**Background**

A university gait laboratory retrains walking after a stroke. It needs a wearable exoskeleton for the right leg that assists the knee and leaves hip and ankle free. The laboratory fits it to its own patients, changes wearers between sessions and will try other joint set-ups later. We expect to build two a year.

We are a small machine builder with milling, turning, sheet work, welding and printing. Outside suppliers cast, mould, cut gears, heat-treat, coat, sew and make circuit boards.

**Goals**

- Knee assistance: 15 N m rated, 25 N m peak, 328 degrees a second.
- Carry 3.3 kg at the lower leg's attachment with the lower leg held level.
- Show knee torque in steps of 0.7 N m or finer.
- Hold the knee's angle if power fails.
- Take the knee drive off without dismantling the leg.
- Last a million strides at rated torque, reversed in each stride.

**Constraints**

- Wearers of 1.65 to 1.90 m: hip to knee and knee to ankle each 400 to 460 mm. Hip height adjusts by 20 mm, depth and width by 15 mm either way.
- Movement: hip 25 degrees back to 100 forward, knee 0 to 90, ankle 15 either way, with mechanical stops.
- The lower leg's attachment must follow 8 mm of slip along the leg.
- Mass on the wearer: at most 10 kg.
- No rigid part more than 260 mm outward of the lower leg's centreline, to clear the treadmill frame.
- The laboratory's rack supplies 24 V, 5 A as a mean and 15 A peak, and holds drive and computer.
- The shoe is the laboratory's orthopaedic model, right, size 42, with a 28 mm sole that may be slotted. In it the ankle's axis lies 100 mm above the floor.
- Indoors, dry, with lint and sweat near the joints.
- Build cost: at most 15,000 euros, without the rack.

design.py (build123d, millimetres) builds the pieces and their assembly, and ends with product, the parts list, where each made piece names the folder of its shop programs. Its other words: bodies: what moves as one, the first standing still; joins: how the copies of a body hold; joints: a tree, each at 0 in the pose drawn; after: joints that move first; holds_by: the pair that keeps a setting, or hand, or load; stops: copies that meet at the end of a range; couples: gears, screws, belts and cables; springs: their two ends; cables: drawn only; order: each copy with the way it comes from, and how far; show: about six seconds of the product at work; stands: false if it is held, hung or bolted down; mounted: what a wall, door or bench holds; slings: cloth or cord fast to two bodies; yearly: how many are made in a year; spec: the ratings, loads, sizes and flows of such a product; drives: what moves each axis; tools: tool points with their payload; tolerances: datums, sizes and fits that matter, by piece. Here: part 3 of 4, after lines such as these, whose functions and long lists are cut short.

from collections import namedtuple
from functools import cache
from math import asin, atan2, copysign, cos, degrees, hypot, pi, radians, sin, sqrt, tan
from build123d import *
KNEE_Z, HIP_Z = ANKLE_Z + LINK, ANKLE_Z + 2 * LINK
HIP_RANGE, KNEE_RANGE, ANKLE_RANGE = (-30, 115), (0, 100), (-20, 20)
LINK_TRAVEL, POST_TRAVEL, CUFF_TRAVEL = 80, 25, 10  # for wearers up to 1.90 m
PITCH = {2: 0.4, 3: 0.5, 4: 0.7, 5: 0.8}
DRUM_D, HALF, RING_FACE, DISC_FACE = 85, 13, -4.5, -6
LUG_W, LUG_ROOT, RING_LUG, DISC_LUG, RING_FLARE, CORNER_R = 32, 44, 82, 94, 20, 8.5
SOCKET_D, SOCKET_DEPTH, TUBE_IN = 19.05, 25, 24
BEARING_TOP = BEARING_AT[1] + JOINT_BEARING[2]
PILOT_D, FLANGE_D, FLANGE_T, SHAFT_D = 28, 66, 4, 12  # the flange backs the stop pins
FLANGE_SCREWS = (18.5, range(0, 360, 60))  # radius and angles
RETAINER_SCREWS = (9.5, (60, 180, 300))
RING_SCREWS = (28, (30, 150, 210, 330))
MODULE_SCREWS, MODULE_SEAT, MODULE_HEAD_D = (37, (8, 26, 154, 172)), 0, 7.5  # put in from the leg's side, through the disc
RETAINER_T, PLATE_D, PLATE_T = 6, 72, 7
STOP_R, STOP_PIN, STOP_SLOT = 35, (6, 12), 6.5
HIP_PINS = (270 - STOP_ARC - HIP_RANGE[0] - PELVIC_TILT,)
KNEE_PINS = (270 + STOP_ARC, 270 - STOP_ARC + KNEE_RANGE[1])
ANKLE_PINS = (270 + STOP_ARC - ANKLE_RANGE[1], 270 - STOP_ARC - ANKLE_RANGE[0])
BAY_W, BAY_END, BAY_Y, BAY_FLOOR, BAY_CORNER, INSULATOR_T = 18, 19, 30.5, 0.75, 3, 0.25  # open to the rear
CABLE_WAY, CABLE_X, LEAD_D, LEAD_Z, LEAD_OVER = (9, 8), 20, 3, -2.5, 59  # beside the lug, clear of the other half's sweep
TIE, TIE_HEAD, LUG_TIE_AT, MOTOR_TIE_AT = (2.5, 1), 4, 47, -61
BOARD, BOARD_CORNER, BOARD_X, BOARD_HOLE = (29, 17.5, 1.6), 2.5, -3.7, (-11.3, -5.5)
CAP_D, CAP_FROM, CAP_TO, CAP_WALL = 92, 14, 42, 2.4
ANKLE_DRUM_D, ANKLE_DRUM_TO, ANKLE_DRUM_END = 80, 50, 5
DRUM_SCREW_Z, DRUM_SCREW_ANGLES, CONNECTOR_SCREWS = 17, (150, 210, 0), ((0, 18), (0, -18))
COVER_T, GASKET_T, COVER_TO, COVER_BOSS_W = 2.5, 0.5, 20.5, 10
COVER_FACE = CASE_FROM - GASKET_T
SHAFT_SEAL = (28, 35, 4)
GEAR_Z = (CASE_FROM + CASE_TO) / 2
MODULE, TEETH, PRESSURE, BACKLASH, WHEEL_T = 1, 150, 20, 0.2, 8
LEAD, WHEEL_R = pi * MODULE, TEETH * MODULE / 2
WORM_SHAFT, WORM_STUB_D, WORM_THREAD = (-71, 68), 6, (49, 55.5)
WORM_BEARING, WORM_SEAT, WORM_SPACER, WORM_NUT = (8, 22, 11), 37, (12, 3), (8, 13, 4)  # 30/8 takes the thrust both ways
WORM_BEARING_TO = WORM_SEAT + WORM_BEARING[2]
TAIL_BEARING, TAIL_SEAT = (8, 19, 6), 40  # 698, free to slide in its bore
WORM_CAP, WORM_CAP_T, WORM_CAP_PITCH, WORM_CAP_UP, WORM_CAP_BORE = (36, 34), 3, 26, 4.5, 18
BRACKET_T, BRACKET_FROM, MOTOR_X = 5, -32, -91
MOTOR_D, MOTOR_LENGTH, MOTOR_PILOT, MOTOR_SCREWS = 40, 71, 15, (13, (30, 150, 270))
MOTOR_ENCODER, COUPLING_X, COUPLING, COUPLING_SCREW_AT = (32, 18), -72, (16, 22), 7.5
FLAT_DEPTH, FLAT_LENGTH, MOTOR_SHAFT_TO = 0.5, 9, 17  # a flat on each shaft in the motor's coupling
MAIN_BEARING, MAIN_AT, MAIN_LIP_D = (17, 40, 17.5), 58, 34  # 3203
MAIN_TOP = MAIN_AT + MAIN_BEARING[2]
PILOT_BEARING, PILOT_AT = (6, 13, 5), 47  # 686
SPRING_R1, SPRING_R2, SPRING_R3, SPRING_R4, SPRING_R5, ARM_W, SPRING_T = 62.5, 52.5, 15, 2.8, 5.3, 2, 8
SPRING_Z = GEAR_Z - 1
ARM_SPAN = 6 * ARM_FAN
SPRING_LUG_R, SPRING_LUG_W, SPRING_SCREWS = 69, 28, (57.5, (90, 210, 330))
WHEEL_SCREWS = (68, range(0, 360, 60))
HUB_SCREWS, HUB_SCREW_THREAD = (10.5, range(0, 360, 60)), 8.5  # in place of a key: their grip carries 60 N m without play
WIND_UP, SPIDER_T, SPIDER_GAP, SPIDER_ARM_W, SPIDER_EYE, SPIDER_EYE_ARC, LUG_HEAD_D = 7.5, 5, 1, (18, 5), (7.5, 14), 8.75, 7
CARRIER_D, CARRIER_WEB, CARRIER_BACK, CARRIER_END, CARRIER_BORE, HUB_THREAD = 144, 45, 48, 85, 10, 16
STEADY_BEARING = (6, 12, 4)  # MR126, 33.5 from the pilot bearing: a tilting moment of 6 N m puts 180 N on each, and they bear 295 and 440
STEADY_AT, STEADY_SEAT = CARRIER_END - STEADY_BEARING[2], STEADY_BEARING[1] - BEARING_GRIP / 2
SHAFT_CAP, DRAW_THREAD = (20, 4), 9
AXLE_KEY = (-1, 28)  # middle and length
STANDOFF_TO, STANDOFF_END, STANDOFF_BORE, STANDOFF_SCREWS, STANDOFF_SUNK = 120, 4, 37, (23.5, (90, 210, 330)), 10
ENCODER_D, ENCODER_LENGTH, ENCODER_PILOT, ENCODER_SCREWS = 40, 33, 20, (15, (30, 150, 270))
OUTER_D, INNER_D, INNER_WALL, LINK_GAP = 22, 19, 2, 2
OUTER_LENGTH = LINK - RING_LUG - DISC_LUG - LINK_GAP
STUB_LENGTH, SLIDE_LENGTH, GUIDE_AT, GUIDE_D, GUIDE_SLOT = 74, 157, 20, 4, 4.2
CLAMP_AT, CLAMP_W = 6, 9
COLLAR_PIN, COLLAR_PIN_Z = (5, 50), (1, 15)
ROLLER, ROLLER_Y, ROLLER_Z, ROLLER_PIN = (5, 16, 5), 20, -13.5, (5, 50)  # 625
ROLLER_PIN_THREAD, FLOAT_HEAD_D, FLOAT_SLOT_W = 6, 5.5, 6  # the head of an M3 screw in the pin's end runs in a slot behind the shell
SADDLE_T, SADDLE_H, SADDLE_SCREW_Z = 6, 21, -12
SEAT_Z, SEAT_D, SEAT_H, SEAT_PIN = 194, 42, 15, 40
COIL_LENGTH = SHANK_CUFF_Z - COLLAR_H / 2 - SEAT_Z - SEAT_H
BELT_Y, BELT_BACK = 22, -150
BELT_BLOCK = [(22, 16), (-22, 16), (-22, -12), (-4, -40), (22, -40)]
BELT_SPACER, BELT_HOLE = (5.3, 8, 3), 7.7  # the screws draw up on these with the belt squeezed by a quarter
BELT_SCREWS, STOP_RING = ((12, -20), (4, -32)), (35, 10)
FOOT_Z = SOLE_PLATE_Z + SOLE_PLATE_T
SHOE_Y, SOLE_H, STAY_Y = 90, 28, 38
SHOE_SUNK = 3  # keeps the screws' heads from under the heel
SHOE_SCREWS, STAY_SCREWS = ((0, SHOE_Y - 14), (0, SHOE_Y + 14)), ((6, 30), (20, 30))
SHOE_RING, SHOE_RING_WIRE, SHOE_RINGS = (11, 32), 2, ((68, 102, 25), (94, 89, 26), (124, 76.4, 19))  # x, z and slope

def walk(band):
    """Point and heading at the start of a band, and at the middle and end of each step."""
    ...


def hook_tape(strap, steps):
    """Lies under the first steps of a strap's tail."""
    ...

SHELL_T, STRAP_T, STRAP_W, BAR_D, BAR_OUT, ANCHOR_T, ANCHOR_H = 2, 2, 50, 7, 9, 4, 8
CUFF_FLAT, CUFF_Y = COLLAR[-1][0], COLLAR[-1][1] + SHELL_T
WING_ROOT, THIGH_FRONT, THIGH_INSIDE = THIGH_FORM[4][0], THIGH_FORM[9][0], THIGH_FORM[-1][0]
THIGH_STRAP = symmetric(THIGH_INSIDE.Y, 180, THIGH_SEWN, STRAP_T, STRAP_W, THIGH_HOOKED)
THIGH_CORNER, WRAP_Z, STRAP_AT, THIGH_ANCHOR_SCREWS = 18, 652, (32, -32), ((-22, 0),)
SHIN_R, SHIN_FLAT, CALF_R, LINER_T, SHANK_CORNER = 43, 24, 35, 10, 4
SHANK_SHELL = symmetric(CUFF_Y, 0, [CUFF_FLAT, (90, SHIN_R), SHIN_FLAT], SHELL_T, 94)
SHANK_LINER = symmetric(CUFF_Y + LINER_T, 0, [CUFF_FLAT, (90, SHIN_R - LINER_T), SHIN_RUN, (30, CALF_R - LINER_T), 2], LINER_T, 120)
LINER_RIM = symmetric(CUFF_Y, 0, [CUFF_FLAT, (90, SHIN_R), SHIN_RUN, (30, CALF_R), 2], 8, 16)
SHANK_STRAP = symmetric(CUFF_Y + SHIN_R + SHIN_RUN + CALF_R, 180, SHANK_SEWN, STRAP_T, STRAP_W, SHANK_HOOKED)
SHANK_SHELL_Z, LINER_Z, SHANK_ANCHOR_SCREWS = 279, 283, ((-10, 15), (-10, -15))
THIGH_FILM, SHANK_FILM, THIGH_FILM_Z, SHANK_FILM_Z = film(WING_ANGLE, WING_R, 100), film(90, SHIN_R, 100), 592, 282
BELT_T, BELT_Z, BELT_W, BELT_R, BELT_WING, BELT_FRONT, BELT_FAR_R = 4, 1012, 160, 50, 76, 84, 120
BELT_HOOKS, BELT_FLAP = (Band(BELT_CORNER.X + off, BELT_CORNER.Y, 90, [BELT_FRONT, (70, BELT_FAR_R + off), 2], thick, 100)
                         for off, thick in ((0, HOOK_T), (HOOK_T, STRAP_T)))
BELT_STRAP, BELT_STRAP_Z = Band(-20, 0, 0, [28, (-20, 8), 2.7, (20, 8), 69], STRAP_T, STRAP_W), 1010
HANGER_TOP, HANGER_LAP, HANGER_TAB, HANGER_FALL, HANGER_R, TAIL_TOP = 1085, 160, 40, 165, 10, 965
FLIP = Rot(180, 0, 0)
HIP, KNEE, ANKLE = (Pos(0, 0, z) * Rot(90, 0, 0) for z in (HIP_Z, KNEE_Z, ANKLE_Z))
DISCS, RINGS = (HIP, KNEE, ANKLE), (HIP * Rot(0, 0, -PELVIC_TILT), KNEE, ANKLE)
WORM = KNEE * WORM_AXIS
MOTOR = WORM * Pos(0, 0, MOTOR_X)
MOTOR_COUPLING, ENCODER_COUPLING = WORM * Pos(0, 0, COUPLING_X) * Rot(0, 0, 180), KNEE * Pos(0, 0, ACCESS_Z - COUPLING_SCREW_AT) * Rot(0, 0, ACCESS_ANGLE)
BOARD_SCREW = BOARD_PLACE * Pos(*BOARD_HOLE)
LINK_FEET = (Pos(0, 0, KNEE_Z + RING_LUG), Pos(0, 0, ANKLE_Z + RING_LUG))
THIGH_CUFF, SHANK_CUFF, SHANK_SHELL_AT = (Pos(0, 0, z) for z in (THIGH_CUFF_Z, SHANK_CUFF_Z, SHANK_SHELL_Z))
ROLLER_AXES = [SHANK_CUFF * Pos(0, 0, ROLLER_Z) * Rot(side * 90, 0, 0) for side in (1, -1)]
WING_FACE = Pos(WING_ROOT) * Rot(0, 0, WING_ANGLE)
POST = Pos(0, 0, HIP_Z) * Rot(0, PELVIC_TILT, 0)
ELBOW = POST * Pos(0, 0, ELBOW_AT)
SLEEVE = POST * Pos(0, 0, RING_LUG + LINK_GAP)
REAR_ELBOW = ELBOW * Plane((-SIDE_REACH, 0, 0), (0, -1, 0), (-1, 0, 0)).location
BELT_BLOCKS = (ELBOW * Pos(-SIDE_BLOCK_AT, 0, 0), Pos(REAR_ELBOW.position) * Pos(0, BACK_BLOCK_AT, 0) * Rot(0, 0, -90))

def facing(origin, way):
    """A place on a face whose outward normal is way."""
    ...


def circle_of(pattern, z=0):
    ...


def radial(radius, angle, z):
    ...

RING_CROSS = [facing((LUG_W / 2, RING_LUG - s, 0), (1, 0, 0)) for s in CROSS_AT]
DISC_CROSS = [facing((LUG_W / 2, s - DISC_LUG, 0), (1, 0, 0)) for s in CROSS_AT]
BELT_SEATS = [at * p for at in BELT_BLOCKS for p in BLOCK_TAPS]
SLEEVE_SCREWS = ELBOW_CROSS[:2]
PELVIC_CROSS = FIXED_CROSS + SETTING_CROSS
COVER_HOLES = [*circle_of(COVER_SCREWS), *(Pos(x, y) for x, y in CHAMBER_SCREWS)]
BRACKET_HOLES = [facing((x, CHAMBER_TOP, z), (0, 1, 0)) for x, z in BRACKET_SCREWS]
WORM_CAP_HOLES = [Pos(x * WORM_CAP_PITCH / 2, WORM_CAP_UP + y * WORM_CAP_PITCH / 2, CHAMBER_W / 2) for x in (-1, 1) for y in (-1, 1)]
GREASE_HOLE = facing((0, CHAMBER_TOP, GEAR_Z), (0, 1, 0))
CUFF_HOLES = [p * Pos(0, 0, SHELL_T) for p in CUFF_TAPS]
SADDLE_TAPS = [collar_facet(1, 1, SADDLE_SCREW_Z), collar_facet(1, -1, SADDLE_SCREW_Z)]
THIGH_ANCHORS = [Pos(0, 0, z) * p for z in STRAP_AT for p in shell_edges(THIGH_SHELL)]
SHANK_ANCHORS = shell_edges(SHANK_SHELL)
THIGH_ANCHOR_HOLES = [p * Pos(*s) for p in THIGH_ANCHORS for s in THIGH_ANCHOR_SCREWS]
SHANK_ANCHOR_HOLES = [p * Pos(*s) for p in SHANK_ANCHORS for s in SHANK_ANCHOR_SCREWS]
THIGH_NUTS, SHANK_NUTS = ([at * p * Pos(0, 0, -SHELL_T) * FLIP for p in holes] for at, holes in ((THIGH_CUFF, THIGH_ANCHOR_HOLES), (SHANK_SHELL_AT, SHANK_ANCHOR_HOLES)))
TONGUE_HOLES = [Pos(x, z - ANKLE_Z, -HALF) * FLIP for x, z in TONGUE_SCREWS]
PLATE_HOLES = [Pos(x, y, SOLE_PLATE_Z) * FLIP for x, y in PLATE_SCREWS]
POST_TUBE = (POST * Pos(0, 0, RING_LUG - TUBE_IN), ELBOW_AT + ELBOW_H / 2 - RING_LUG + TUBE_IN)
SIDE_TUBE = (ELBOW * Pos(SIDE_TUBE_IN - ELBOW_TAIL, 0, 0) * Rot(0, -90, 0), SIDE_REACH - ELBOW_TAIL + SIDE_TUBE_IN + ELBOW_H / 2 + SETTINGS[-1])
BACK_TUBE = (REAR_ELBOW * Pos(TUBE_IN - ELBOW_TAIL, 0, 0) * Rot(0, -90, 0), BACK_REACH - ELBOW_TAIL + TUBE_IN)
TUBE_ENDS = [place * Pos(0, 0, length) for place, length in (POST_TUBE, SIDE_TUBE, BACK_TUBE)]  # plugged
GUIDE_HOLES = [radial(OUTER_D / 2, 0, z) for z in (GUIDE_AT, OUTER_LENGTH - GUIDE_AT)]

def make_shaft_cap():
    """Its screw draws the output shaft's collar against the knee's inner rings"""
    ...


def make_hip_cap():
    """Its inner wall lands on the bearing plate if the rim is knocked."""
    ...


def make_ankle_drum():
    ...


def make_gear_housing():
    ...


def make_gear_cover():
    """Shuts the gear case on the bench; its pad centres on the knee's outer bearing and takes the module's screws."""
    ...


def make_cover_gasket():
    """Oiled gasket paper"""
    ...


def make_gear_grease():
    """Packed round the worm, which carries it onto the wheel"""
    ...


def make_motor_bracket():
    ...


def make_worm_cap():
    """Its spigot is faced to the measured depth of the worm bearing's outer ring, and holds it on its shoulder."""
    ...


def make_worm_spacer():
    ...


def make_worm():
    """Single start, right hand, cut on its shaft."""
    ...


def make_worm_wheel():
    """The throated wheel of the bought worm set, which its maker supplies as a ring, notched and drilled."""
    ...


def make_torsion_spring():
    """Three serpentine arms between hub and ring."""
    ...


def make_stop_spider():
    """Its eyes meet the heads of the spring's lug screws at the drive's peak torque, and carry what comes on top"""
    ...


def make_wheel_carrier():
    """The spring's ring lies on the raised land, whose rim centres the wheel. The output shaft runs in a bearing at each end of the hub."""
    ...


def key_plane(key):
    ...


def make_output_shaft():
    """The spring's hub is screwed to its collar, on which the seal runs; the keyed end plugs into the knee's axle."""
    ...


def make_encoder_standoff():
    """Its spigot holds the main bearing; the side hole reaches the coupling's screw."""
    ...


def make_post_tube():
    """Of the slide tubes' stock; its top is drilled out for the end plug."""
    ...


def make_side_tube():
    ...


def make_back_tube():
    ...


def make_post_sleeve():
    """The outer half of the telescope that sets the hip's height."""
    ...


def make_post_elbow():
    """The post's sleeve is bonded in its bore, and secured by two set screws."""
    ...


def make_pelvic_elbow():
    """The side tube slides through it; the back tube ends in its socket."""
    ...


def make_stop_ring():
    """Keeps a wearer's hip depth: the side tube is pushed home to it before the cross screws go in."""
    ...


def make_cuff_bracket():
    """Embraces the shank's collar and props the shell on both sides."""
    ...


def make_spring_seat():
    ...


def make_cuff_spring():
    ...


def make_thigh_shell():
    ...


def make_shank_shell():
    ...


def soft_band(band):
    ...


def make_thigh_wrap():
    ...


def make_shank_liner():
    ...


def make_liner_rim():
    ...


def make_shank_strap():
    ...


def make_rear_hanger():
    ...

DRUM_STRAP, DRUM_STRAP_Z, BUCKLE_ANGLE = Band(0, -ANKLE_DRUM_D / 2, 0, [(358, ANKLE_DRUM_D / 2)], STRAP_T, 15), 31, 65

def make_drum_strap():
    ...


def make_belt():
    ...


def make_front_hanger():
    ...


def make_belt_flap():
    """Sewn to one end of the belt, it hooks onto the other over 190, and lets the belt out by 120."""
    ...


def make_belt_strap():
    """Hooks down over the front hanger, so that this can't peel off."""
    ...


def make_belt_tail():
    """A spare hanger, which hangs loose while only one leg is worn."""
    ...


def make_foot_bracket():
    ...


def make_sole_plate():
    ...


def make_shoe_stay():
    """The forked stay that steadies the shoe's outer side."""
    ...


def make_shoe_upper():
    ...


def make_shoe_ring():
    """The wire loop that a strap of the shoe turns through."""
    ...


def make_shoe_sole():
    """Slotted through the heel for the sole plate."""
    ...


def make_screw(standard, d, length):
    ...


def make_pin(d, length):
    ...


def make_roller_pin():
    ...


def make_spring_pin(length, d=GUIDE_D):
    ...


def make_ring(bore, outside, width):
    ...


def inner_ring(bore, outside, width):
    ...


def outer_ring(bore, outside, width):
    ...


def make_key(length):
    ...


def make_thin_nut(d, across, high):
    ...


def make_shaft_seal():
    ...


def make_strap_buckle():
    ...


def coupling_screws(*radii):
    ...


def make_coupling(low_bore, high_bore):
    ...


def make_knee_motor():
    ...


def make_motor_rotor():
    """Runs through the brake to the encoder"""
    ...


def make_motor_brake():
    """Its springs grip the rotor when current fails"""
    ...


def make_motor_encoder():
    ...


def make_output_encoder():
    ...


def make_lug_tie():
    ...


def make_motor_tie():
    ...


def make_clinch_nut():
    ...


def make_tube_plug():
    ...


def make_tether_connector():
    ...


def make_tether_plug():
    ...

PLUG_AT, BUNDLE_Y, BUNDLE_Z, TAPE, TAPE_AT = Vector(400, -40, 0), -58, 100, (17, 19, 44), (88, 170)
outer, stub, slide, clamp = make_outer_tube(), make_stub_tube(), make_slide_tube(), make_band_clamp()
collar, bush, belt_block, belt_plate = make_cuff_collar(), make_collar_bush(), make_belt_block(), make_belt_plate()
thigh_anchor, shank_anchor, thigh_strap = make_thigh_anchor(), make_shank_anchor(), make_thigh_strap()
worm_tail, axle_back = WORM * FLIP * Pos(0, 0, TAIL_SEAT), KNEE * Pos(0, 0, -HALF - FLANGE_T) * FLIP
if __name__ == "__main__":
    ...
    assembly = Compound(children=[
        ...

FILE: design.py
        *[at * BOARD_SCREW * Pos(0, 0, INSULATOR_T + BOARD[2]) * make_screw("ISO4762", 2, 5) for at in RINGS],  # Board screw
        *[at * Pos(0, LUG_TIE_AT + TIE[0], 0) * Rot(90, 0, 0) * make_lug_tie() for at in RINGS],  # Lug cable tie
        *[at * p * make_pin(*STOP_PIN) for at, pins in zip(DISCS, (HIP_PINS, KNEE_PINS, ANKLE_PINS)) for p in circle_of((STOP_R, pins), -HALF)],  # Stop pin
        *[at * p * FLIP * make_screw("ISO10642", 4, 10) for at in DISCS for p in circle_of(FLANGE_SCREWS, -HALF - FLANGE_T)],  # Flange screw
        *[at * p * make_screw("ISO4762", 3, 12) for at in (HIP, ANKLE) for p in circle_of(RETAINER_SCREWS, BEARING_TOP + RETAINER_T)],  # Retainer screw
        *[at * p * make_screw("ISO10642", 5, 16) for at in RINGS[::2] for p in circle_of(RING_SCREWS, HALF + PLATE_T)],  # Plate screw
        HIP * make_hip_cap(),  # Hip cap-1
        HIP * Pos(0, 0, CAP_TO) * make_screw("ISO10642", 5, 30),  # Hip cap screw-1
        ANKLE * make_ankle_drum(),  # Ankle drum-1
        *[ANKLE * radial((PLATE_D - 0.1) / 2 + 4, a, DRUM_SCREW_Z) * make_screw("ISO4026", 4, 4) for a in DRUM_SCREW_ANGLES],  # Drum screw
        ANKLE * Pos(0, 0, DRUM_STRAP_Z) * make_drum_strap(),  # Drum strap-1
        ANKLE * Rot(0, 0, BUCKLE_ANGLE) * Plane.YZ.location * Pos(0, DRUM_STRAP_Z, ANKLE_DRUM_D / 2 + STRAP_T) * make_strap_buckle(),  # Strap buckle-1
        ANKLE * Pos(0, 0, ANKLE_DRUM_TO) * make_tether_connector(),  # Tether connector-1
        *[ANKLE * Pos(x, y, ANKLE_DRUM_TO + 2) * make_screw("ISO7380", 4, 8) for x, y in CONNECTOR_SCREWS],  # Connector screw
        *[facing((x, BUNDLE_Y, BUNDLE_Z), (1, 0, 0)) * make_ring(*TAPE) for x in TAPE_AT],  # Tape wrap
        Pos(PLUG_AT) * make_tether_plug(),  # Tether plug-1

        KNEE * make_gear_housing(),  # Gear housing-1
        KNEE * make_gear_cover(),  # Gear cover-1
        KNEE * make_cover_gasket(),  # Cover gasket-1
        KNEE * Pos(0, 0, COVER_TO - SHAFT_SEAL[2]) * make_shaft_seal(),  # Shaft seal-1
        KNEE * make_gear_grease(),  # Gear grease-1
        KNEE * GREASE_HOLE * make_screw("ISO7380", 5, 6),  # Grease plug-1
        *[KNEE * p * FLIP * make_screw("ISO4762", 4, 20) for p in circle_of(MODULE_SCREWS, MODULE_SEAT)],  # Module screw
        *[KNEE * Pos(0, 0, COVER_FACE - COVER_T) * p * FLIP * make_screw("ISO10642", 3, 8) for p in COVER_HOLES],  # Cover screw
        KNEE * make_wheel_carrier(),  # Wheel carrier-1
        KNEE * make_worm_wheel(),  # Worm wheel-1
        KNEE * make_torsion_spring(),  # Torsion spring-1
        *[KNEE * p * FLIP * make_screw("ISO4762", 3, 12) for p in circle_of(WHEEL_SCREWS, GEAR_Z - WHEEL_T / 2)],  # Wheel screw
        *[KNEE * p * FLIP * make_screw("ISO4762", 4, 14) for p in circle_of(SPRING_SCREWS, SPRING_Z - SPRING_T / 2)],  # Lug screw
        KNEE * Pos(0, 0, MAIN_AT) * inner_ring(*MAIN_BEARING),  # Main bearing inner-1
        KNEE * Pos(0, 0, MAIN_AT) * outer_ring(*MAIN_BEARING),  # Main bearing outer-1
        KNEE * Pos(0, 0, MAIN_TOP) * make_thin_nut(HUB_THREAD, 24, 8),  # Hub nut-1
        KNEE * Pos(0, 0, PILOT_AT) * inner_ring(*PILOT_BEARING),  # Pilot bearing inner-1
        KNEE * Pos(0, 0, PILOT_AT) * outer_ring(*PILOT_BEARING),  # Pilot bearing outer-1
        KNEE * Pos(0, 0, STEADY_AT) * inner_ring(*STEADY_BEARING),  # Steady bearing inner-1
        KNEE * Pos(0, 0, STEADY_AT) * outer_ring(*STEADY_BEARING),  # Steady bearing outer-1

        KNEE * make_output_shaft(),  # Output shaft-1
        KNEE * key_plane(AXLE_KEY).location * make_key(AXLE_KEY[1]),  # Axle key-1
        KNEE * make_stop_spider(),  # Stop spider-1
        *[KNEE * p * make_screw("ISO4762", 4, 20) for p in circle_of(HUB_SCREWS, SPRING_Z + SPRING_T / 2)],  # Hub screw
        axle_back * make_shaft_cap(),  # Shaft cap-1
        axle_back * Pos(0, 0, SHAFT_CAP[1]) * make_screw("ISO10642", 5, 12),  # Draw screw-1
        KNEE * make_encoder_standoff(),  # Encoder standoff-1
        *[KNEE * p * make_screw("ISO4762", 3, 35) for p in circle_of(STANDOFF_SCREWS, STANDOFF_TO - STANDOFF_SUNK)],  # Standoff screw
        KNEE * Pos(0, 0, STANDOFF_TO) * make_output_encoder(),  # Output encoder-1
        KNEE * Pos(0, 0, STANDOFF_TO - 20) * make_pin(6, 35),  # Output encoder shaft-1
        *[KNEE * p * FLIP * make_screw("ISO4762", 3, 8) for p in circle_of(ENCODER_SCREWS, STANDOFF_TO - STANDOFF_END)],  # Encoder screw
        ENCODER_COUPLING * make_coupling(6, 6),  # Encoder coupling-1
        WORM * make_worm(),  # Worm-1
        WORM * Pos(0, 0, WORM_SEAT) * inner_ring(*WORM_BEARING),  # Worm bearing inner-1
        WORM * Pos(0, 0, WORM_SEAT) * outer_ring(*WORM_BEARING),  # Worm bearing outer-1
        WORM * Pos(0, 0, WORM_BEARING_TO) * make_worm_spacer(),  # Worm spacer-1
        WORM * Pos(0, 0, WORM_BEARING_TO + WORM_SPACER[1]) * make_thin_nut(*WORM_NUT),  # Worm nut-1
        worm_tail * inner_ring(*TAIL_BEARING),  # Tail bearing inner-1
        worm_tail * outer_ring(*TAIL_BEARING),  # Tail bearing outer-1
        WORM * make_worm_cap(),  # Worm cap-1
        *[WORM * p * Pos(0, 0, WORM_CAP_T) * make_screw("ISO4762", 3, 8) for p in WORM_CAP_HOLES],  # Worm cap screw
        MOTOR_COUPLING * make_coupling(6, WORM_BEARING[0]),  # Motor coupling-1
        *[MOTOR_COUPLING * p * make_screw("ISO4026", 3, 4) for p in coupling_screws(7 - FLAT_DEPTH, 8 - FLAT_DEPTH)],  # Coupling screw
        *[ENCODER_COUPLING * p * make_screw("ISO4026", 3, 4) for p in coupling_screws(7, 7)],  # Coupling screw
        KNEE * make_motor_bracket(),  # Motor bracket-1
        *[KNEE * p * make_screw("ISO10642", 4, 12) for p in BRACKET_HOLES],  # Bracket screw
        MOTOR * make_knee_motor(),  # Knee motor-1
        MOTOR * make_motor_rotor(),  # Knee motor rotor-1
        MOTOR * make_motor_brake(),  # Motor brake-1
        MOTOR * make_motor_encoder(),  # Motor encoder-1
        MOTOR * Pos(0, 0, MOTOR_TIE_AT) * make_motor_tie(),  # Motor cable tie-1
        *[MOTOR * p * make_screw("ISO4762", 3, 10) for p in circle_of(MOTOR_SCREWS, BRACKET_T)],  # Motor screw

        *[at * outer for at in LINK_FEET],  # Outer tube
        *[at * Pos(0, 0, -TUBE_IN) * stub for at in LINK_FEET],  # Stub tube
        *[at * Pos(0, 0, OUTER_LENGTH + LINK_GAP + TUBE_IN) * FLIP * slide for at in LINK_FEET],  # Slide tube
        *[at * Pos(0, 0, z) * Rot(0, 0, a) * clamp for at in LINK_FEET for z, a in ((CLAMP_AT, 170), (OUTER_LENGTH - CLAMP_AT, 80))],  # Band clamp
        SLEEVE * Pos(0, 0, CLAMP_AT) * Rot(0, 0, 250) * clamp,  # Band clamp-5
        *[at * GUIDE_HOLES[1] * FLIP * make_spring_pin(OUTER_D) for at in LINK_FEET],  # Guide pin
        *[at * GUIDE_HOLES[0] * FLIP * make_spring_pin(OUTER_D) for at in (LINK_FEET[0], SLEEVE)],  # Guide pin
        LINK_FEET[1] * radial(-SEAT_PIN / 2, 0, GUIDE_AT) * make_spring_pin(SEAT_PIN),  # Seat pin-1
        *[at * p * make_screw("ISO10642", 3, 30) for at, lug in ((HIP, DISC_CROSS), (KNEE, RING_CROSS), (KNEE, DISC_CROSS), (ANKLE, RING_CROSS)) for p in lug],  # Cross screw

        *[at * collar for at in (THIGH_CUFF, SHANK_CUFF)],  # Cuff collar
        *[at * bush for at in (THIGH_CUFF, SHANK_CUFF)],  # Collar bush
        *[THIGH_CUFF * radial(-COLLAR_PIN[1] / 2, 0, z) * make_spring_pin(COLLAR_PIN[1], COLLAR_PIN[0]) for z in COLLAR_PIN_Z],  # Collar pin
        ROLLER_AXES[0] * Pos(0, 0, -ROLLER_PIN[1] / 2) * make_roller_pin(),  # Roller pin-1
        ROLLER_AXES[1] * Pos(0, 0, ROLLER_PIN[1] / 2) * make_screw("ISO4762", 3, 5),  # Cuff stop screw-1
        *[at * Pos(0, 0, ROLLER_Y - ROLLER[2] / 2) * inner_ring(*ROLLER) for at in ROLLER_AXES],  # Cuff bearing inner
        *[at * Pos(0, 0, ROLLER_Y - ROLLER[2] / 2) * outer_ring(*ROLLER) for at in ROLLER_AXES],  # Cuff bearing outer
        *[at * p * make_screw("ISO7380", 4, 8) for at in (THIGH_CUFF, SHANK_CUFF) for p in CUFF_HOLES],  # Shell screw, thread lock
        THIGH_CUFF * make_thigh_shell(),  # Thigh shell-1
        Pos(0, 0, THIGH_FILM_Z) * soft_band(THIGH_FILM),  # Thigh force sensor-1
        Pos(0, 0, WRAP_Z) * make_thigh_wrap(),  # Thigh wrap-1
        *[THIGH_CUFF * p * thigh_anchor for p in THIGH_ANCHORS],  # Thigh anchor
        *[THIGH_CUFF * p * Pos(0, 0, ANCHOR_T) * make_screw("ISO7380", 4, 8) for p in THIGH_ANCHOR_HOLES],  # Anchor screw
        *[THIGH_CUFF * Pos(0, 0, z) * thigh_strap for z in STRAP_AT],  # Thigh strap
        *[THIGH_CUFF * Pos(0, 0, z) * soft_band(hook_tape(THIGH_STRAP, 2)) for z in STRAP_AT],  # Thigh hook tape
        SHANK_SHELL_AT * make_shank_shell(),  # Shank shell-1
        Pos(0, 0, SHANK_FILM_Z) * soft_band(SHANK_FILM),  # Shank force sensor-1
        Pos(0, 0, LINER_Z) * make_shank_liner(),  # Shank liner-1
        Pos(0, 0, LINER_Z + (SHANK_LINER.width - LINER_RIM.width) / 2) * make_liner_rim(),  # Liner rim-1
        *[SHANK_SHELL_AT * p * shank_anchor for p in SHANK_ANCHORS],  # Shank anchor
        *[SHANK_SHELL_AT * p * Pos(0, 0, ANCHOR_T) * make_screw("ISO7380", 4, 8) for p in SHANK_ANCHOR_HOLES],  # Anchor screw
        *[p * make_clinch_nut() for p in THIGH_NUTS + SHANK_NUTS],  # Clinch nut
        SHANK_SHELL_AT * make_shank_strap(),  # Shank strap-1
        SHANK_SHELL_AT * soft_band(hook_tape(SHANK_STRAP, 2)),  # Shank hook tape-1
        SHANK_CUFF * make_cuff_bracket(),  # Cuff bracket-1
        *[SHANK_CUFF * p * Pos(0, 0, SADDLE_T) * make_screw("ISO10642", 4, 12) for p in SADDLE_TAPS],  # Cuff bracket screw
        Pos(0, 0, SEAT_Z) * make_spring_seat(),  # Spring seat-1
        Pos(0, 0, SEAT_Z + SEAT_H) * make_cuff_spring(),  # Cuff spring-1

        POST_TUBE[0] * make_post_tube(),  # Post tube-1
        SLEEVE * make_post_sleeve(),  # Post sleeve-1
        SIDE_TUBE[0] * make_side_tube(),  # Side tube-1
        BACK_TUBE[0] * make_back_tube(),  # Back tube-1
        *[at * make_tube_plug() for at in TUBE_ENDS],  # Tube plug
        ELBOW * make_post_elbow(),  # Post elbow-1
        *[ELBOW * p * make_screw("ISO4026", 4, 4) for p in SLEEVE_SCREWS],  # Sleeve screw
        REAR_ELBOW * make_pelvic_elbow(),  # Pelvic elbow-1
        *[at * belt_block for at in BELT_BLOCKS],  # Belt block
        *[p * make_screw("ISO10642", 3, 30) for p in PELVIC_CROSS],  # Pelvic screw
        BELT_BLOCKS[0] * Pos(BELT_BLOCK[0][0], 0, 0) * Rot(0, 90, 180) * make_stop_ring(),  # Stop ring-1
        BELT_BLOCKS[0] * Pos(BELT_BLOCK[0][0] + STOP_RING[1] / 2, 0, INNER_D / 2 + 8) * make_screw("ISO4026", 4, 8),  # Set screw-1
        Pos(0, 0, BELT_Z) * make_belt(),  # Belt-1
        *[p * make_ring(*BELT_SPACER) for p in BELT_SEATS],  # Belt spacer
        *[at * Pos(0, BELT_Y + BELT_SPACER[2] + SHELL_T, 0) * Rot(90, 0, 0) * belt_plate for at in BELT_BLOCKS],  # Belt plate
        *[p * Pos(0, 0, BELT_SPACER[2] + SHELL_T) * make_screw("ISO7380", 5, 12) for p in BELT_SEATS],  # Belt screw
        Pos(0, 0, BELT_Z) * make_belt_flap(),  # Belt flap-1
        Pos(0, 0, BELT_Z) * soft_band(BELT_HOOKS),  # Belt hook tape-1
        WING_FACE * Pos(0, 0, BELT_STRAP_Z) * make_belt_strap(),  # Belt strap-1
        Plane((BELT_BACK + BELT_T, BELT_Y + BELT_R + STRAP_W / 2, TAIL_TOP), (0, 1, 0), (1, 0, 0)).location * make_belt_tail(),  # Belt tail-1
        WING_FACE * Rot(90, 0, 0) * make_front_hanger(),  # Front hanger-1
        Pos(0, THIGH_FRONT.Y, 0) * Rot(90, 0, 0) * make_rear_hanger(),  # Rear hanger-1

        make_foot_bracket(),  # Foot bracket-1
        *[ANKLE * p * make_screw("ISO10642", 5, 16) for p in TONGUE_HOLES],  # Tongue screw
        make_sole_plate(),  # Sole plate-1
        *[p * make_screw("ISO10642", 5, 12) for p in PLATE_HOLES],  # Sole screw
        Pos(0, 0, FOOT_Z) * make_shoe_stay(),  # Shoe stay-1
        *[Pos(x, y, FOOT_Z + ANCHOR_T) * make_screw("ISO7380", 4, 8) for x, y in STAY_SCREWS],  # Stay screw
        make_shoe_sole(),  # Shoe sole-1
        make_shoe_upper(),  # Shoe upper-1
        *[Pos(x, SHOE_Y, z) * Rot(0, slope, 0) * Pos(0, 0, SHOE_RING_WIRE / 2) * make_shoe_ring() for x, z, slope in SHOE_RINGS],  # Shoe ring
        *[Pos(x, y, SOLE_H - SHOE_SUNK) * make_screw("ISO10642", 5, 12) for x, y in SHOE_SCREWS],  # Shoe screw
    ])


# ======== The product
UP, DOWN, FRONT, BACK, OUT, IN = (0, 0, 1), (0, 0, -1), (1, 0, 0), (-1, 0, 0), (0, -1, 0), (0, 1, 0)


def copies(name, first, to=None):
    return [f"{name}-{n}" for n in range(first, (to or first) + 1)]


def one(*names):
    return [f"{name}-1" for name in names]


def made(material, finish, *names):
    return {name: {"folder": name.lower().replace(" ", "_"), "material": material, "finish": finish} for name in names}


def bought(what, *names, **more):
    return {name: {"bought": what, **more} for name in names}


def face_threads(pattern, depth):
    return [{"male": False, "d": 3, "pitch": PITCH[3], "from": p.position, "to": p.position + Vector(0, 0, depth)} for p in circle_of(pattern)]


def coupling_threads(*bores):
    ends = zip(coupling_screws(COUPLING[0] / 2, COUPLING[0] / 2), coupling_screws(*(d / 2 for d in bores)))
    return [{"male": False, "d": 3, "pitch": PITCH[3], "from": a.position, "to": b.position} for a, b in ends]


def put(what, way=None, travel=40, **more):
    return {"put": [what] if isinstance(what, str) else what, **({"from": way, "travel": travel} if way else {}), **more}


def group(name, way, travel, *steps, **more):
    """Builds a group aside and puts it in."""
    return [{"group": name, "steps": list(steps)}, put("@" + name, way, travel, **more)]


def normal(place):
    return tuple(Plane(place).z_dir)


def each(name, first, places, travel=40):
    """Puts copies one by one, each along its own axis."""
    return [put(f"{name}-{n}", normal(p), travel) for n, p in enumerate(places, first)]


def bearing(name, n):
    return [f"{name} bearing inner-{n}", f"{name} bearing outer-{n}"]


JOINT_DISCS, JOINT_PINS = {1: "Joint disc-1", 2: "Joint disc-2", 3: "Ankle disc-1"}, {1: (1, 1), 2: (2, 3), 3: (4, 5)}


def upper_half(n):
    return [f"Joint ring-{n}", f"Outer spacer-{n}", f"Sensor board-{n}", f"Board insulator-{n}", f"Board screw-{n}", f"Lug cable tie-{n}",
            *copies("Joint bearing outer", 2 * n - 1, 2 * n)]


def lower_half(n):
    return [JOINT_DISCS[n], f"Joint axle-{n}", f"Inner spacer-{n}", f"Encoder magnet-{n}", *copies("Stop pin", *JOINT_PINS[n]),
            *copies("Flange screw", 6 * n - 5, 6 * n), *copies("Joint bearing inner", 2 * n - 1, 2 * n)]


def joint_joins(n):
    return [[f"Board insulator-{n}", f"Sensor board-{n}", "glue"], [f"Lug cable tie-{n}", f"Joint ring-{n}", "tie"],
            [f"Encoder magnet-{n}", JOINT_DISCS[n], "glue"], *([pin, JOINT_DISCS[n], "press"] for pin in copies("Stop pin", *JOINT_PINS[n])),
            *([f"Joint bearing {ring}-{k}", f"{on}-{n}", "press"] for k in (2 * n - 1, 2 * n) for ring, on in (("inner", "Joint axle"), ("outer", "Joint ring")))]


def joint_steps(n):
    return [put(f"Joint ring-{n}"), put(bearing("Joint", 2 * n - 1), OUT), put([f"Outer spacer-{n}", f"Inner spacer-{n}"], OUT), put(bearing("Joint", 2 * n), OUT),
            *group(f"joint half {n}", IN, 60, put(JOINT_DISCS[n]), put(copies("Stop pin", *JOINT_PINS[n]), OUT), put(f"Encoder magnet-{n}", OUT),
                   put(f"Joint axle-{n}", IN), put(copies("Flange screw", 6 * n - 5, 6 * n), IN)),
            *group(f"sensor {n}", -Plane(RINGS[n - 1]).x_dir, 60, put(f"Sensor board-{n}"), put(f"Board insulator-{n}", OUT)),
            put(f"Board screw-{n}", IN), put(f"Lug cable tie-{n}", in_place="tied")]


def free_joint_steps(n, k):
    return [*joint_steps(n), put(f"Bearing plate-{k}", OUT), put(copies("Plate screw", 4 * k - 3, 4 * k), OUT), put(f"Axle retainer-{k}", OUT),
            put(copies("Retainer screw", 3 * k - 2, 3 * k), OUT)]


def collar_steps(n):
    return [put(f"Cuff collar-{n}"), put(f"Collar bush-{n}", UP, 70)]


def shell_steps(n, shell, nuts):
    return [*group(f"{shell.lower()} shell", IN, 40, put(f"{shell} shell-1"), *each("Clinch nut", 4 * n - 3, nuts, 10)),
            put(copies("Shell screw, thread lock", 4 * n - 3, 4 * n), IN), put(f"{shell} force sensor-1", (-1, 1, 0), 20)]


def actuator_steps():
    """The actuator is built, greased, shut and calibrated on the bench; the worm is screwed in through the wheel's teeth."""
    return [put("Gear housing-1"), put(bearing("Main", 1), OUT),
            *group("wheel", IN, 100, put("Wheel carrier-1"), put(bearing("Pilot", 1), IN), put(bearing("Steady", 1), OUT),
                   put("Worm wheel-1", IN), put(copies("Wheel screw", 1, 6), IN),
                   *group("output shaft", IN, 80, put("Output shaft-1"), put("Stop spider-1", OUT, 80), put("Torsion spring-1", OUT, 80), put(copies("Hub screw", 1, 6), OUT, 80)),
                   put(copies("Lug screw", 1, 3), IN)),
            put("Hub nut-1", OUT), put("Gear grease-1", IN),
            *group("worm", FRONT, 150, put("Worm-1"), put(bearing("Worm", 1), FRONT), put("Worm spacer-1", FRONT), put("Worm nut-1", FRONT), lead=LEAD, at=WORM.position),
            put("Worm cap-1", FRONT), put(copies("Worm cap screw", 1, 4), FRONT), put(bearing("Tail", 1), BACK),
            put("Grease plug-1", UP), put("Cover gasket-1", IN),
            *group("cover", IN, 60, put("Gear cover-1"), put("Shaft seal-1", OUT)), put(copies("Cover screw", 1, 8), IN), put("Axle key-1", FRONT),
            put("Motor coupling-1", BACK),
            *group("motor", BACK, 60, put("Motor bracket-1"), put(one("Knee motor", "Knee motor rotor", "Motor brake", "Motor encoder"), BACK), put(copies("Motor screw", 1, 3), FRONT)),
            put(copies("Bracket screw", 1, 4), UP), put(copies("Coupling screw", 1, 2), OUT), put("Motor cable tie-1", in_place="tied"),
            put("Encoder coupling-1", OUT), put("Coupling screw-3", Plane(ENCODER_COUPLING).x_dir),
            *group("encoder", OUT, 60, put("Encoder standoff-1"), put(one("Output encoder", "Output encoder shaft"), OUT), put(copies("Encoder screw", 1, 3), IN, 60)),
            put(copies("Standoff screw", 1, 3), OUT, 90), put("Coupling screw-4", Plane(ENCODER_COUPLING).x_dir)]


def roller_steps():
    """On the bench press: the pin through the tube in a V-block, then a roller onto each end while the other stands on the anvil."""
    return [put("Outer tube-2"), put("Roller pin-1", IN, 60), put(bearing("Cuff", 1), OUT), put(bearing("Cuff", 2), IN)]


def sensor_lead(body, ring, side):
    """From a board's socket up the ring's cable way, under the lug's tie, and over to its outer (1) or inner (-1) face."""
    frame, x = Plane(ring), (LUG_W + LEAD_D) / 2 + 0.45
    way = [((BOARD_X + BOARD[0] / 2, BAY_Y, LEAD_Z), frame.x_dir), ((CABLE_X, BAY_Y + CABLE_WAY[0], LEAD_Z), frame.y_dir),
           ((x, LUG_TIE_AT + TIE[0], LEAD_Z), frame.y_dir), ((x, LEAD_OVER, side * HALF), frame.z_dir * side)]
    return [[body, frame.from_local_coords(at), heading] for at, heading in way]


def motor_lead(x, start, end):
    """Forward along the motor's belly under its tie, then down."""
    return [["thigh", (MOTOR * Pos(x, -MOTOR_D / 2 - drop, z)).position, way] for drop, z, way in ((0.8, start, FRONT), (0.8, end, FRONT), (12, end + 9, DOWN))]


def film_lead(body, band, z):
    return [body, walk(band)[1][0] + Vector(0, 0, z - band.width / 2), DOWN]


def behind_knee(x):
    """Over the shank's sweep, and down under the motor."""
    return [["thigh", (x + 28, 8, KNEE_Z + LEAD_OVER), (-1, -0.6, 0)], ["thigh", (x, -30, KNEE_Z + 44), (-0.3, -1, -0.8)], ["thigh", (x - 2, -48, KNEE_Z - 50), (0.2, -0.1, -1)]]


def under_shank_shell():
    """From the force sensor's foot, tucked along the shell's lower edge to the collar."""
    centre = Pos(CUFF_FLAT, CUFF_Y + SHIN_R, SHANK_SHELL_Z - SHANK_SHELL.width / 2 - 1)
    frames = [Plane(centre * Rot(0, 0, a) * Pos(0, -SHIN_R - 1, 0)) for a in (walk(SHANK_FILM)[1][1], 40, 0)]
    return [["shank cuff", frame.origin, -frame.x_dir] for frame in frames]


def to_connector(y, z, back=0):
    """Down behind the shank and into the tether connector."""
    return [["shank", (-68 - back, y, 240), (0.05, 0, -1)], ["shank", (-60 - back, y, z + 36), DOWN], ["shank", (-22, y, z), FRONT]]


def tether(y, z, pin):
    """Through the taped bundle ahead of the ankle, and down to the plug on the floor."""
    return [*(["shank", (x, BUNDLE_Y + y, BUNDLE_Z + z), FRONT] for x in (TAPE_AT[0], TAPE_AT[1] + TAPE[2])),
            ["pelvis", PLUG_AT + Vector(-40, pin, 8), FRONT], ["pelvis", PLUG_AT + Vector(0, pin, 8), FRONT]]


def fit(z, d, size, **more):
    """A round face about the piece's z axis."""
    return {"at": (0, 0, z), "d": d, "size": size, "ra": 0.8, **more}


def drawing(*features, **more):
    return {"general": "ISO 2768-mK", "features": list(features), **more}


def cable(d, finish, *through):
    return {"d": d, "finish": finish, "through": list(through)}


MOTOR_NAME = "brushed DC motor RE 40, 24 V 150 W, 0.181 N m, 8200 rpm, with suppression capacitors, power-off brake 24 V 0.4 N m and 1024-line encoder"
ENCODER_NAME = "incremental optical encoder 40 mm, 500 lines, 5 V"
SHOE_NAME = "orthopaedic shoe, right, size 42, with three hook-and-loop straps and a slotted heel"
SCREW_FINISH = {"finish": "blackened steel"}

product = {
    "name": "Lower limb rehabilitation exoskeleton, right leg",
    "yearly": 2,
    "pieces": {  # every screw and nut is set with medium thread lock; every ball bearing has two contact seals (2RS)
        **made("aluminium 7075-T6", "aluminium", "Joint ring", "Joint disc", "Ankle disc", "Joint axle", "Axle retainer", "Shaft cap", "Stop spider",
               "Inner spacer", "Outer spacer", "Worm spacer", "Outer tube", "Stub tube", "Slide tube", "Post tube", "Post sleeve", "Sole plate"),
        **made("aluminium 6061-T6", "aluminium", "Bearing plate", "Ankle drum", "Gear housing", "Gear cover", "Motor bracket", "Encoder standoff",
               "Cuff collar", "Side tube", "Back tube", "Post elbow", "Pelvic elbow", "Belt block", "Foot bracket"),
        **made("aluminium 7075-T6", "black anodised aluminium", "Wheel carrier", "Worm cap"),
        **made("aluminium 5052-H32", "#4f9fba anodised aluminium", "Shank shell"),
        **made("aluminium 5052-H32", "#a5cbdc anodised aluminium", "Thigh shell"),
        **made("aluminium 5052-H32", "aluminium", "Belt plate"),
        **made("alloy steel 42CrMo4", "steel", "Torsion spring", "Output shaft"),
        **made("card", "grey paper", "Cover gasket"),
        **made("phosphor bronze", "nickel", "Collar bush"),
        **made("spring steel", "blackened steel", "Cuff spring"),
        **made("acetal (POM)", "black plastic", "Spring seat", "Stop ring"),
        **made("PETG", "#ff8c1e plastic", "Hip cap"),
        **made("PA12", "#f1eee0 plastic", "Cuff bracket", "Thigh anchor", "Shank anchor", "Shoe stay"),
        **made("foam", "#e9b488 foam", "Shank liner", "Liner rim"),
        **made("foam", "black foam", "Thigh wrap"),
        **made("fabric", "black fabric", "Belt", "Belt flap", "Belt strap", "Belt tail", "Thigh strap", "Shank strap", "Drum strap"),
        **made("fabric", "black elastic fabric", "Front hanger", "Rear hanger"),  # woven elastic, 60 N at its full stretch of 100 %
        **made("PET", "clear", "Board insulator"),
        **made("FR4", "green", "Sensor board"),
        **bought(MOTOR_NAME, "Knee motor", finish="black paint", grams=460, threads=face_threads(MOTOR_SCREWS, -6)),
        **bought(MOTOR_NAME, "Knee motor rotor", finish="steel", grams=20),
        **bought(MOTOR_NAME, "Motor brake", finish="dark grey", grams=180),
        **bought(MOTOR_NAME, "Motor encoder", finish="black plastic", grams=15),
        **bought(ENCODER_NAME, "Output encoder", finish="#2fc4a5 plastic", grams=75, threads=face_threads(ENCODER_SCREWS, 6)),
        **bought(ENCODER_NAME, "Output encoder shaft", finish="steel", grams=10),
        **bought("worm shaft of a 150:1 set, module 1, single start, right hand, pitch diameter 12, hardened and ground", "Worm", finish="steel", material="steel",
                 threads=[{"male": True, "d": WORM_NUT[0], "pitch": 1, "from": (0, 0, WORM_THREAD[1]), "to": (0, 0, WORM_THREAD[0])}]),
        **bought("throated worm wheel of a 150:1 set, module 1, 150 teeth, bore 125 H7", "Worm wheel", finish="bronze", material="phosphor bronze"),
        **bought("polyglycol worm gear grease, NLGI 1, 40 g", "Gear grease", finish="#d9b45a plastic", material="grease", grams=40),
        **bought("radial lip seal G 28 x 35 x 4, NBR", "Shaft seal", finish="black rubber", material="rubber NBR", grams=3),
        **bought("set-screw bellows coupling 16 x 22, bores 6 and 8, rated 1 N m", "Motor coupling", finish="brass", grams=12, threads=coupling_threads(6, 8)),
        **bought("set-screw bellows coupling 16 x 22, bores 6 and 6", "Encoder coupling", finish="aluminium", grams=12, threads=coupling_threads(6, 6)),
        **bought("BEARING 6805", "Joint bearing inner", "Joint bearing outer"),
        **bought("BEARING 686", "Pilot bearing inner", "Pilot bearing outer"),
        **bought("BEARING 625", "Cuff bearing inner", "Cuff bearing outer"),
        **bought("double-row angular contact ball bearing 3203-2RS, 17 x 40 x 17.5", "Main bearing inner", finish="steel", grams=30),
        **bought("double-row angular contact ball bearing 3203-2RS, 17 x 40 x 17.5", "Main bearing outer", finish="steel", grams=66),
        **bought("double-row angular contact ball bearing 30/8-2RS, sealed, 8 x 22 x 11", "Worm bearing inner", finish="steel", grams=6),
        **bought("double-row angular contact ball bearing 30/8-2RS, sealed, 8 x 22 x 11", "Worm bearing outer", finish="steel", grams=14),
        **bought("ball bearing 698-2RS, sealed, 8 x 19 x 6", "Tail bearing inner", finish="steel", grams=2),
        **bought("ball bearing 698-2RS, sealed, 8 x 19 x 6", "Tail bearing outer", finish="steel", grams=5),
        **bought("ball bearing MR126-2RS, sealed, 6 x 12 x 4", "Steady bearing inner", finish="steel", grams=0.5),
        **bought("ball bearing MR126-2RS, sealed, 6 x 12 x 4", "Steady bearing outer", finish="steel", grams=1.2),
        **bought("encoder ring magnet 60 x 44 x 3.5, NdFeB N48, magnetised across", "Encoder magnet", finish="dark grey", grams=34),
        **bought("parallel key DIN 6885 A 4 x 4 x 28", "Axle key", finish="steel", material="steel"),
        **bought("sew-on hook tape, 50 wide", "Thigh hook tape", "Shank hook tape", finish="black fabric", material="fabric"),
        **bought("sew-on hook tape, 100 wide", "Belt hook tape", finish="black fabric", material="fabric"),
        **bought("ladder buckle for 15 mm webbing", "Strap buckle", finish="black plastic", material="acetal (POM)"),
        **bought("worm-drive hose clip DIN 3017, 16-25 x 9", "Band clamp", finish="stainless steel", material="stainless steel", grams=15),
        **bought("force-sensing resistor strip FSR 408, 15 x 100", "Thigh force sensor", "Shank force sensor", finish="dark grey plastic", grams=1, flexible=True),
        **bought("keyed connector pair, 2 power contacts 20 A and 30 signal contacts", "Tether connector", finish="light grey plastic", grams=40),
        **bought("keyed plug, 2 power contacts 20 A and 43 signal contacts", "Tether plug", finish="light grey plastic", grams=50),
        **bought("plain spacer 8 x 3 for M5", "Belt spacer", finish="zinc steel", material="steel"),
        **bought("ribbed end plug for tube 19 x 2", "Tube plug", finish="black plastic", material="PP", grams=1, flexible=True),
        **bought("cable tie 2.5 x 140", "Lug cable tie", finish="light grey plastic", material="PA6", grams=0.4, flexible=True),
        **bought("heat-stabilised cable tie 2.5 x 160", "Motor cable tie", finish="black plastic", material="PA6", grams=0.4, flexible=True),
        **bought("cloth harness tape, wound on", "Tape wrap", finish="white plastic", material="fabric", grams=2),
        **bought(SHOE_NAME, "Shoe upper", finish="#1e1e20 plastic", material="leather", grams=170),
        **bought(SHOE_NAME, "Shoe sole", finish="#38383a rubber", grams=230),
        **bought(SHOE_NAME, "Shoe ring", finish="nickel", grams=2),
        **bought("spring pin ISO 8752 4 x 22", "Guide pin", finish="steel", material="spring steel"),
        **bought("spring pin ISO 8752 4 x 40", "Seat pin", finish="blackened steel", material="spring steel"),
        **bought("hardened dowel pin ISO 8734 A 6 x 12, m6", "Stop pin", finish="steel", material="steel"),
        **bought("spring pin ISO 8752 5 x 50", "Collar pin", finish="steel", material="spring steel"),
        **bought("hardened dowel pin DIN 7979 D 5 x 50, tapped M3", "Roller pin", finish="steel", material="steel",
                 threads=[{"male": False, "d": 3, "pitch": PITCH[3], "from": (0, 0, 0), "to": (0, 0, ROLLER_PIN_THREAD)}]),
        **bought("ISO4035 M8x1", "Worm nut"),
        **bought("ISO4035 M16x1", "Hub nut"),
        **bought("ISO4762 M2x5", "Board screw"),
        **bought("ISO4762 M3x5", "Cuff stop screw"),
        **bought("ISO4762 M3x8", "Encoder screw", "Worm cap screw"),
        **bought("ISO4762 M3x10", "Motor screw"),
        **bought("ISO4762 M3x12", "Retainer screw", "Wheel screw"),
        **bought("ISO4762 M3x35", "Standoff screw"),
        **bought("ISO4762 M4x14", "Lug screw"),
        **bought("ISO4762 M4x20", "Hub screw", "Module screw"),
        **bought("CLINCH M4", "Clinch nut"),
        **bought("ISO7380 M4x8", "Connector screw", "Shell screw, thread lock", "Stay screw", "Anchor screw"),
        **bought("ISO7380 M5x6", "Grease plug"),
        **bought("ISO7380 M5x12", "Belt screw"),
        **bought("ISO10642 M3x8", "Cover screw"),
        **bought("ISO10642 M3x30", "Cross screw", "Pelvic screw", **SCREW_FINISH),
        **bought("ISO10642 M4x10", "Flange screw"),
        **bought("ISO10642 M4x12", "Cuff bracket screw", "Bracket screw"),
        **bought("ISO10642 M5x12", "Draw screw", "Sole screw", "Shoe screw"),
        **bought("ISO10642 M5x16", "Plate screw", "Tongue screw"),
        **bought("ISO10642 M5x30", "Hip cap screw", **SCREW_FINISH),
        **bought("ISO4026 M3x4", "Coupling screw", **SCREW_FINISH),
        **bought("ISO4026 M4x4", "Drum screw", "Sleeve screw", **SCREW_FINISH),
        **bought("ISO4026 M4x8", "Set screw", **SCREW_FINISH),
    },
    "bodies": {
        "pelvis": [],

        "hip post": [*upper_half(1), *one("Bearing plate", "Post tube", "Tube plug"), *copies("Plate screw", 1, 4), *copies("Pelvic screw", 1, 2)],
        "hip link": [*lower_half(1), *one("Axle retainer", "Hip cap", "Hip cap screw", "Slide tube"), *copies("Retainer screw", 1, 3), *copies("Cross screw", 1, 2)],
        "thigh": [*upper_half(2), *one("Outer tube", "Stub tube", "Cuff collar", "Collar bush", "Thigh shell", "Thigh force sensor", "Thigh wrap",
                                       "Gear housing", "Gear cover", "Main bearing outer", "Encoder standoff", "Output encoder", "Worm cap", "Motor bracket",
                                       "Cover gasket", "Shaft seal", "Gear grease", "Grease plug", "Worm bearing outer", "Tail bearing outer",
                                       "Knee motor", "Motor brake", "Motor encoder", "Motor cable tie"),
                  *copies("Band clamp", 1, 2), "Guide pin-1", "Guide pin-3", *copies("Cross screw", 3, 4), *copies("Shell screw, thread lock", 1, 4), *copies("Thigh anchor", 1, 4),
                  *copies("Anchor screw", 1, 4), *copies("Clinch nut", 1, 4), *copies("Thigh strap", 1, 2), *copies("Thigh hook tape", 1, 2), *copies("Collar pin", 1, 2),
                  *copies("Module screw", 1, 4), *copies("Cover screw", 1, 8), *copies("Standoff screw", 1, 3),
                  *copies("Encoder screw", 1, 3), *copies("Worm cap screw", 1, 4), *copies("Bracket screw", 1, 4), *copies("Motor screw", 1, 3)],
        "worm": [*one("Worm", "Worm bearing inner", "Worm spacer", "Worm nut", "Tail bearing inner", "Motor coupling", "Knee motor rotor"), *copies("Coupling screw", 1, 2)],
        "knee gear": [*one("Wheel carrier", "Worm wheel", "Torsion spring", "Main bearing inner", "Hub nut", "Pilot bearing outer", "Steady bearing outer"),
                      *copies("Wheel screw", 1, 6), *copies("Lug screw", 1, 3)],
        "knee link": [*lower_half(2), *one("Output shaft", "Stop spider", "Pilot bearing inner", "Steady bearing inner", "Axle key", "Shaft cap", "Draw screw",
                                           "Encoder coupling", "Output encoder shaft"),
                      "Slide tube-2", *copies("Coupling screw", 3, 4), *copies("Hub screw", 1, 6), *copies("Cross screw", 5, 6)],
        "shank": [*upper_half(3), "Outer tube-2", "Stub tube-2", "Bearing plate-2", *one("Spring seat", "Seat pin", "Cuff spring", "Ankle drum", "Drum strap", "Tether connector"),
                  *copies("Tape wrap", 1, 2), "Strap buckle-1", "Roller pin-1", "Cuff stop screw-1", *copies("Cuff bearing inner", 1, 2),
                  *copies("Band clamp", 3, 4), "Guide pin-2", *copies("Cross screw", 7, 8), *copies("Plate screw", 5, 8), *copies("Drum screw", 1, 3),
                  *copies("Connector screw", 1, 2)],
        **{f"cuff roller {n}": [f"Cuff bearing outer-{n}"] for n in (1, 2)},
        "shank cuff": ["Cuff collar-2", "Collar bush-2", *one("Shank shell", "Shank force sensor", "Shank liner", "Liner rim", "Shank strap", "Shank hook tape", "Cuff bracket"),
                       *copies("Shell screw, thread lock", 5, 8), *copies("Shank anchor", 1, 2), *copies("Anchor screw", 5, 8), *copies("Clinch nut", 5, 8),
                       *copies("Cuff bracket screw", 1, 2)],
        "foot": [*lower_half(3), "Axle retainer-2", *copies("Retainer screw", 4, 6), *one("Foot bracket", "Sole plate", "Shoe stay", "Shoe sole", "Shoe upper"),
                 *copies("Tongue screw", 1, 3), *copies("Sole screw", 1, 2), *copies("Stay screw", 1, 2), *copies("Shoe screw", 1, 2), *copies("Shoe ring", 1, 3)],
    },
    # The outer rings of the joints and the main bearing are push fits that shoulders, spacers and caps hold endwise
    # The hangers' upper ends are hook and loop
    "joins": [
        *joint_joins(1), *joint_joins(2), *joint_joins(3),
        ["Main bearing outer-1", "Gear housing-1", "press"], ["Main bearing inner-1", "Wheel carrier-1", "press"], ["Shaft seal-1", "Gear cover-1", "press"],
        ["Pilot bearing outer-1", "Wheel carrier-1", "press"], ["Steady bearing outer-1", "Wheel carrier-1", "press"], ["Tail bearing inner-1", "Worm-1", "press"],
        *([f"Tube plug-{n}", f"{name} tube-1", "press"] for n, name in enumerate(("Post", "Side", "Back"), 1)),
        ["Roller pin-1", "Outer tube-2", "press"], *([f"Cuff bearing inner-{n}", "Roller pin-1", "press"] for n in (1, 2)),
        *([f"Collar pin-{n}", on, "press"] for n in (1, 2) for on in one("Cuff collar", "Outer tube")), ["Guide pin-4", "Post sleeve-1", "press"],
        *([f"Guide pin-{n}", f"Outer tube-{k}", "press"] for n, k in enumerate((1, 2, 1), 1)), ["Seat pin-1", "Outer tube-2", "press"],
        *([f"Band clamp-{n}", f"Outer tube-{(n + 1) // 2}", "clamp"] for n in range(1, 5)),
        ["Band clamp-5", "Post sleeve-1", "clamp"], ["Post sleeve-1", "Post elbow-1", "glue"],
        *([f"Clinch nut-{n}", "Thigh shell-1" if n < 5 else "Shank shell-1", "press"] for n in range(1, 9)),
        *([f"Collar bush-{n}", f"Cuff collar-{n}", "press"] for n in (1, 2)),
        *([*one(a, b), "glue"] for a, b in (("Thigh wrap", "Thigh shell"), ("Thigh force sensor", "Thigh shell"), ("Shank liner", "Shank shell"),
                                            ("Shank force sensor", "Shank shell"), ("Liner rim", "Shank liner"))),
        *([f"Thigh strap-{n}", other, "sew"] for n in (1, 2) for other in (f"Thigh anchor-{2 * n}", f"Thigh hook tape-{n}")),
        ["Shank strap-1", "Shank anchor-2", "sew"], ["Shank strap-1", "Shank hook tape-1", "sew"],
        ["Belt flap-1", "Belt hook tape-1", "sew"], ["Strap buckle-1", "Drum strap-1", "sew"],
        *([*one(a, "Belt"), "sew"] for a in ("Belt hook tape", "Belt strap", "Belt tail", "Front hanger", "Rear hanger")),
        *([*one(a, "Thigh wrap"), "sew"] for a in ("Front hanger", "Rear hanger")),
        ["Drum strap-1", "Ankle drum-1", "tie"], ["Motor cable tie-1", "Knee motor-1", "tie"],
    ],
    # Hip and ankle run free, and the wearer's leg and foot move them
    # The band clamps keep the lengths by bending the four fingers of each outer tube in by 0.03; they hold about 400 N
    "joints": [
        {"name": "hip height", "type": "slide", "on": "pelvis", "moves": "hip post", "at": (SLEEVE * Pos(0, 0, GUIDE_AT)).position, "axis": normal(POST * FLIP),
         "range": (0, POST_TRAVEL), "holds_by": ["Post sleeve-1", "Post tube-1"]},
        {"name": "hip", "type": "hinge", "on": "hip post", "moves": "hip link", "at": HIP.position, "axis": OUT, "range": HIP_RANGE, "holds_by": "hand"},
        {"name": "thigh length", "type": "slide", "on": "hip link", "moves": "thigh", "at": (0, 0, HIP_Z - DISC_LUG - GUIDE_AT), "axis": DOWN,
         "range": (0, LINK_TRAVEL), "holds_by": ["Outer tube-1", "Slide tube-1"]},
        {"name": "knee", "type": "hinge", "on": "thigh", "moves": "knee gear", "at": KNEE.position, "axis": IN, "range": KNEE_RANGE},
        {"name": "spring twist", "type": "hinge", "on": "knee gear", "moves": "knee link", "at": (KNEE * Pos(0, 0, SPRING_Z)).position, "axis": IN,
         "range": (-WIND_UP, WIND_UP), "after": {"knee": 2 * WIND_UP}},
        {"name": "worm", "type": "hinge", "on": "thigh", "moves": "worm", "at": WORM.position, "axis": FRONT},
        {"name": "shank length", "type": "slide", "on": "knee link", "moves": "shank", "at": (0, 0, KNEE_Z - DISC_LUG - GUIDE_AT), "axis": DOWN,
         "range": (0, LINK_TRAVEL), "holds_by": ["Outer tube-2", "Slide tube-2"]},
        {"name": "cuff float", "type": "slide", "on": "shank", "moves": "shank cuff", "at": SHANK_CUFF.position, "axis": DOWN, "range": (0, CUFF_TRAVEL)},
        *({"name": f"cuff roller {n}", "type": "hinge", "on": "shank", "moves": f"cuff roller {n}", "at": (at * Pos(0, 0, ROLLER_Y)).position, "axis": IN}
          for n, at in enumerate(ROLLER_AXES, 1)),
        {"name": "ankle", "type": "hinge", "on": "shank", "moves": "foot", "at": ANKLE.position, "axis": OUT, "range": ANKLE_RANGE, "holds_by": "hand"},
    ],
    "stops": [
        *({"joint": "hip", "at": end, "between": ["Stop pin-1", "Joint ring-1"]} for end in HIP_RANGE),
        *({"joint": "knee", "at": end, "between": [f"Stop pin-{n}", "Joint ring-2"]} for n, end in enumerate(KNEE_RANGE, 2)),
        *({"joint": "ankle", "at": end, "between": [f"Stop pin-{n}", "Joint ring-3"]} for n, end in enumerate(ANKLE_RANGE[::-1], 4)),
        *({"joint": f"{link} length", "at": end, "between": [f"Guide pin-{n}", f"Slide tube-{n}"]} for n, link in ((1, "thigh"), (2, "shank")) for end in (0, LINK_TRAVEL)),
        {"joint": "cuff float", "at": 0, "between": ["Cuff collar-2", "Cuff stop screw-1"]},
        {"joint": "cuff float", "at": CUFF_TRAVEL, "between": ["Collar bush-2", "Roller pin-1"]},
        *({"joint": "hip height", "at": end, "between": ["Guide pin-4", "Post tube-1"]} for end in (0, POST_TRAVEL)),
        *({"joint": "spring twist", "at": end, "between": ["Stop spider-1", "Lug screw-1"]} for end in (-WIND_UP, WIND_UP)),
    ],
    "couples": [{"follows": "worm", "drive": "knee", "ratio": -TEETH, "between": ["Worm-1", "Worm wheel-1"]}],
    # The greased mesh passes 0.44 of the motor's torque from rest (friction 0.1), 0.58 at 45 degrees a second and 0.72 at full speed.
    # Rated: 0.181 N m x 150 x 0.58. From rest, 15 N m take 7.6 A and the peak 12.7 A, and there the worm locks itself.
    # Each spring is calibrated. Its polished arms last at the rated torque, reversed in every stride, and the spider stops them at the peak.
    # The controller slows the knee to a fifth of its speed over the last 10 degrees.
    "drives": [{"joint": "knee", "by": ["Knee motor-1", "Knee motor rotor-1"], "rated": 15, "peak": 25, "speed": 328, "brake": True}],
    # Held level it asks 14.5 N m of the knee with the shank shut, and 19 with it fully drawn out.
    "tools": [{"on": "Shank shell-1", "at": (CUFF_FLAT + SHIN_R, CUFF_Y + SHIN_R, SHANK_SHELL_Z), "payload_kg": 3.3}],
    "springs": [{"copy": "Cuff spring-1", "from": ["shank", (0, 0, SEAT_Z + SEAT_H)], "to": ["shank cuff", (0, 0, SEAT_Z + SEAT_H + COIL_LENGTH)]},
                {"copy": "Torsion spring-1", "from": ["knee gear", (KNEE * radial(SPRING_R2, 90, SPRING_Z)).position],
                 "to": ["knee link", (KNEE * radial(SPRING_R3, 90 + ARM_SPAN, SPRING_Z)).position]}],
    "slings": [["Front hanger-1", "pelvis", "thigh"], ["Rear hanger-1", "pelvis", "thigh"]],
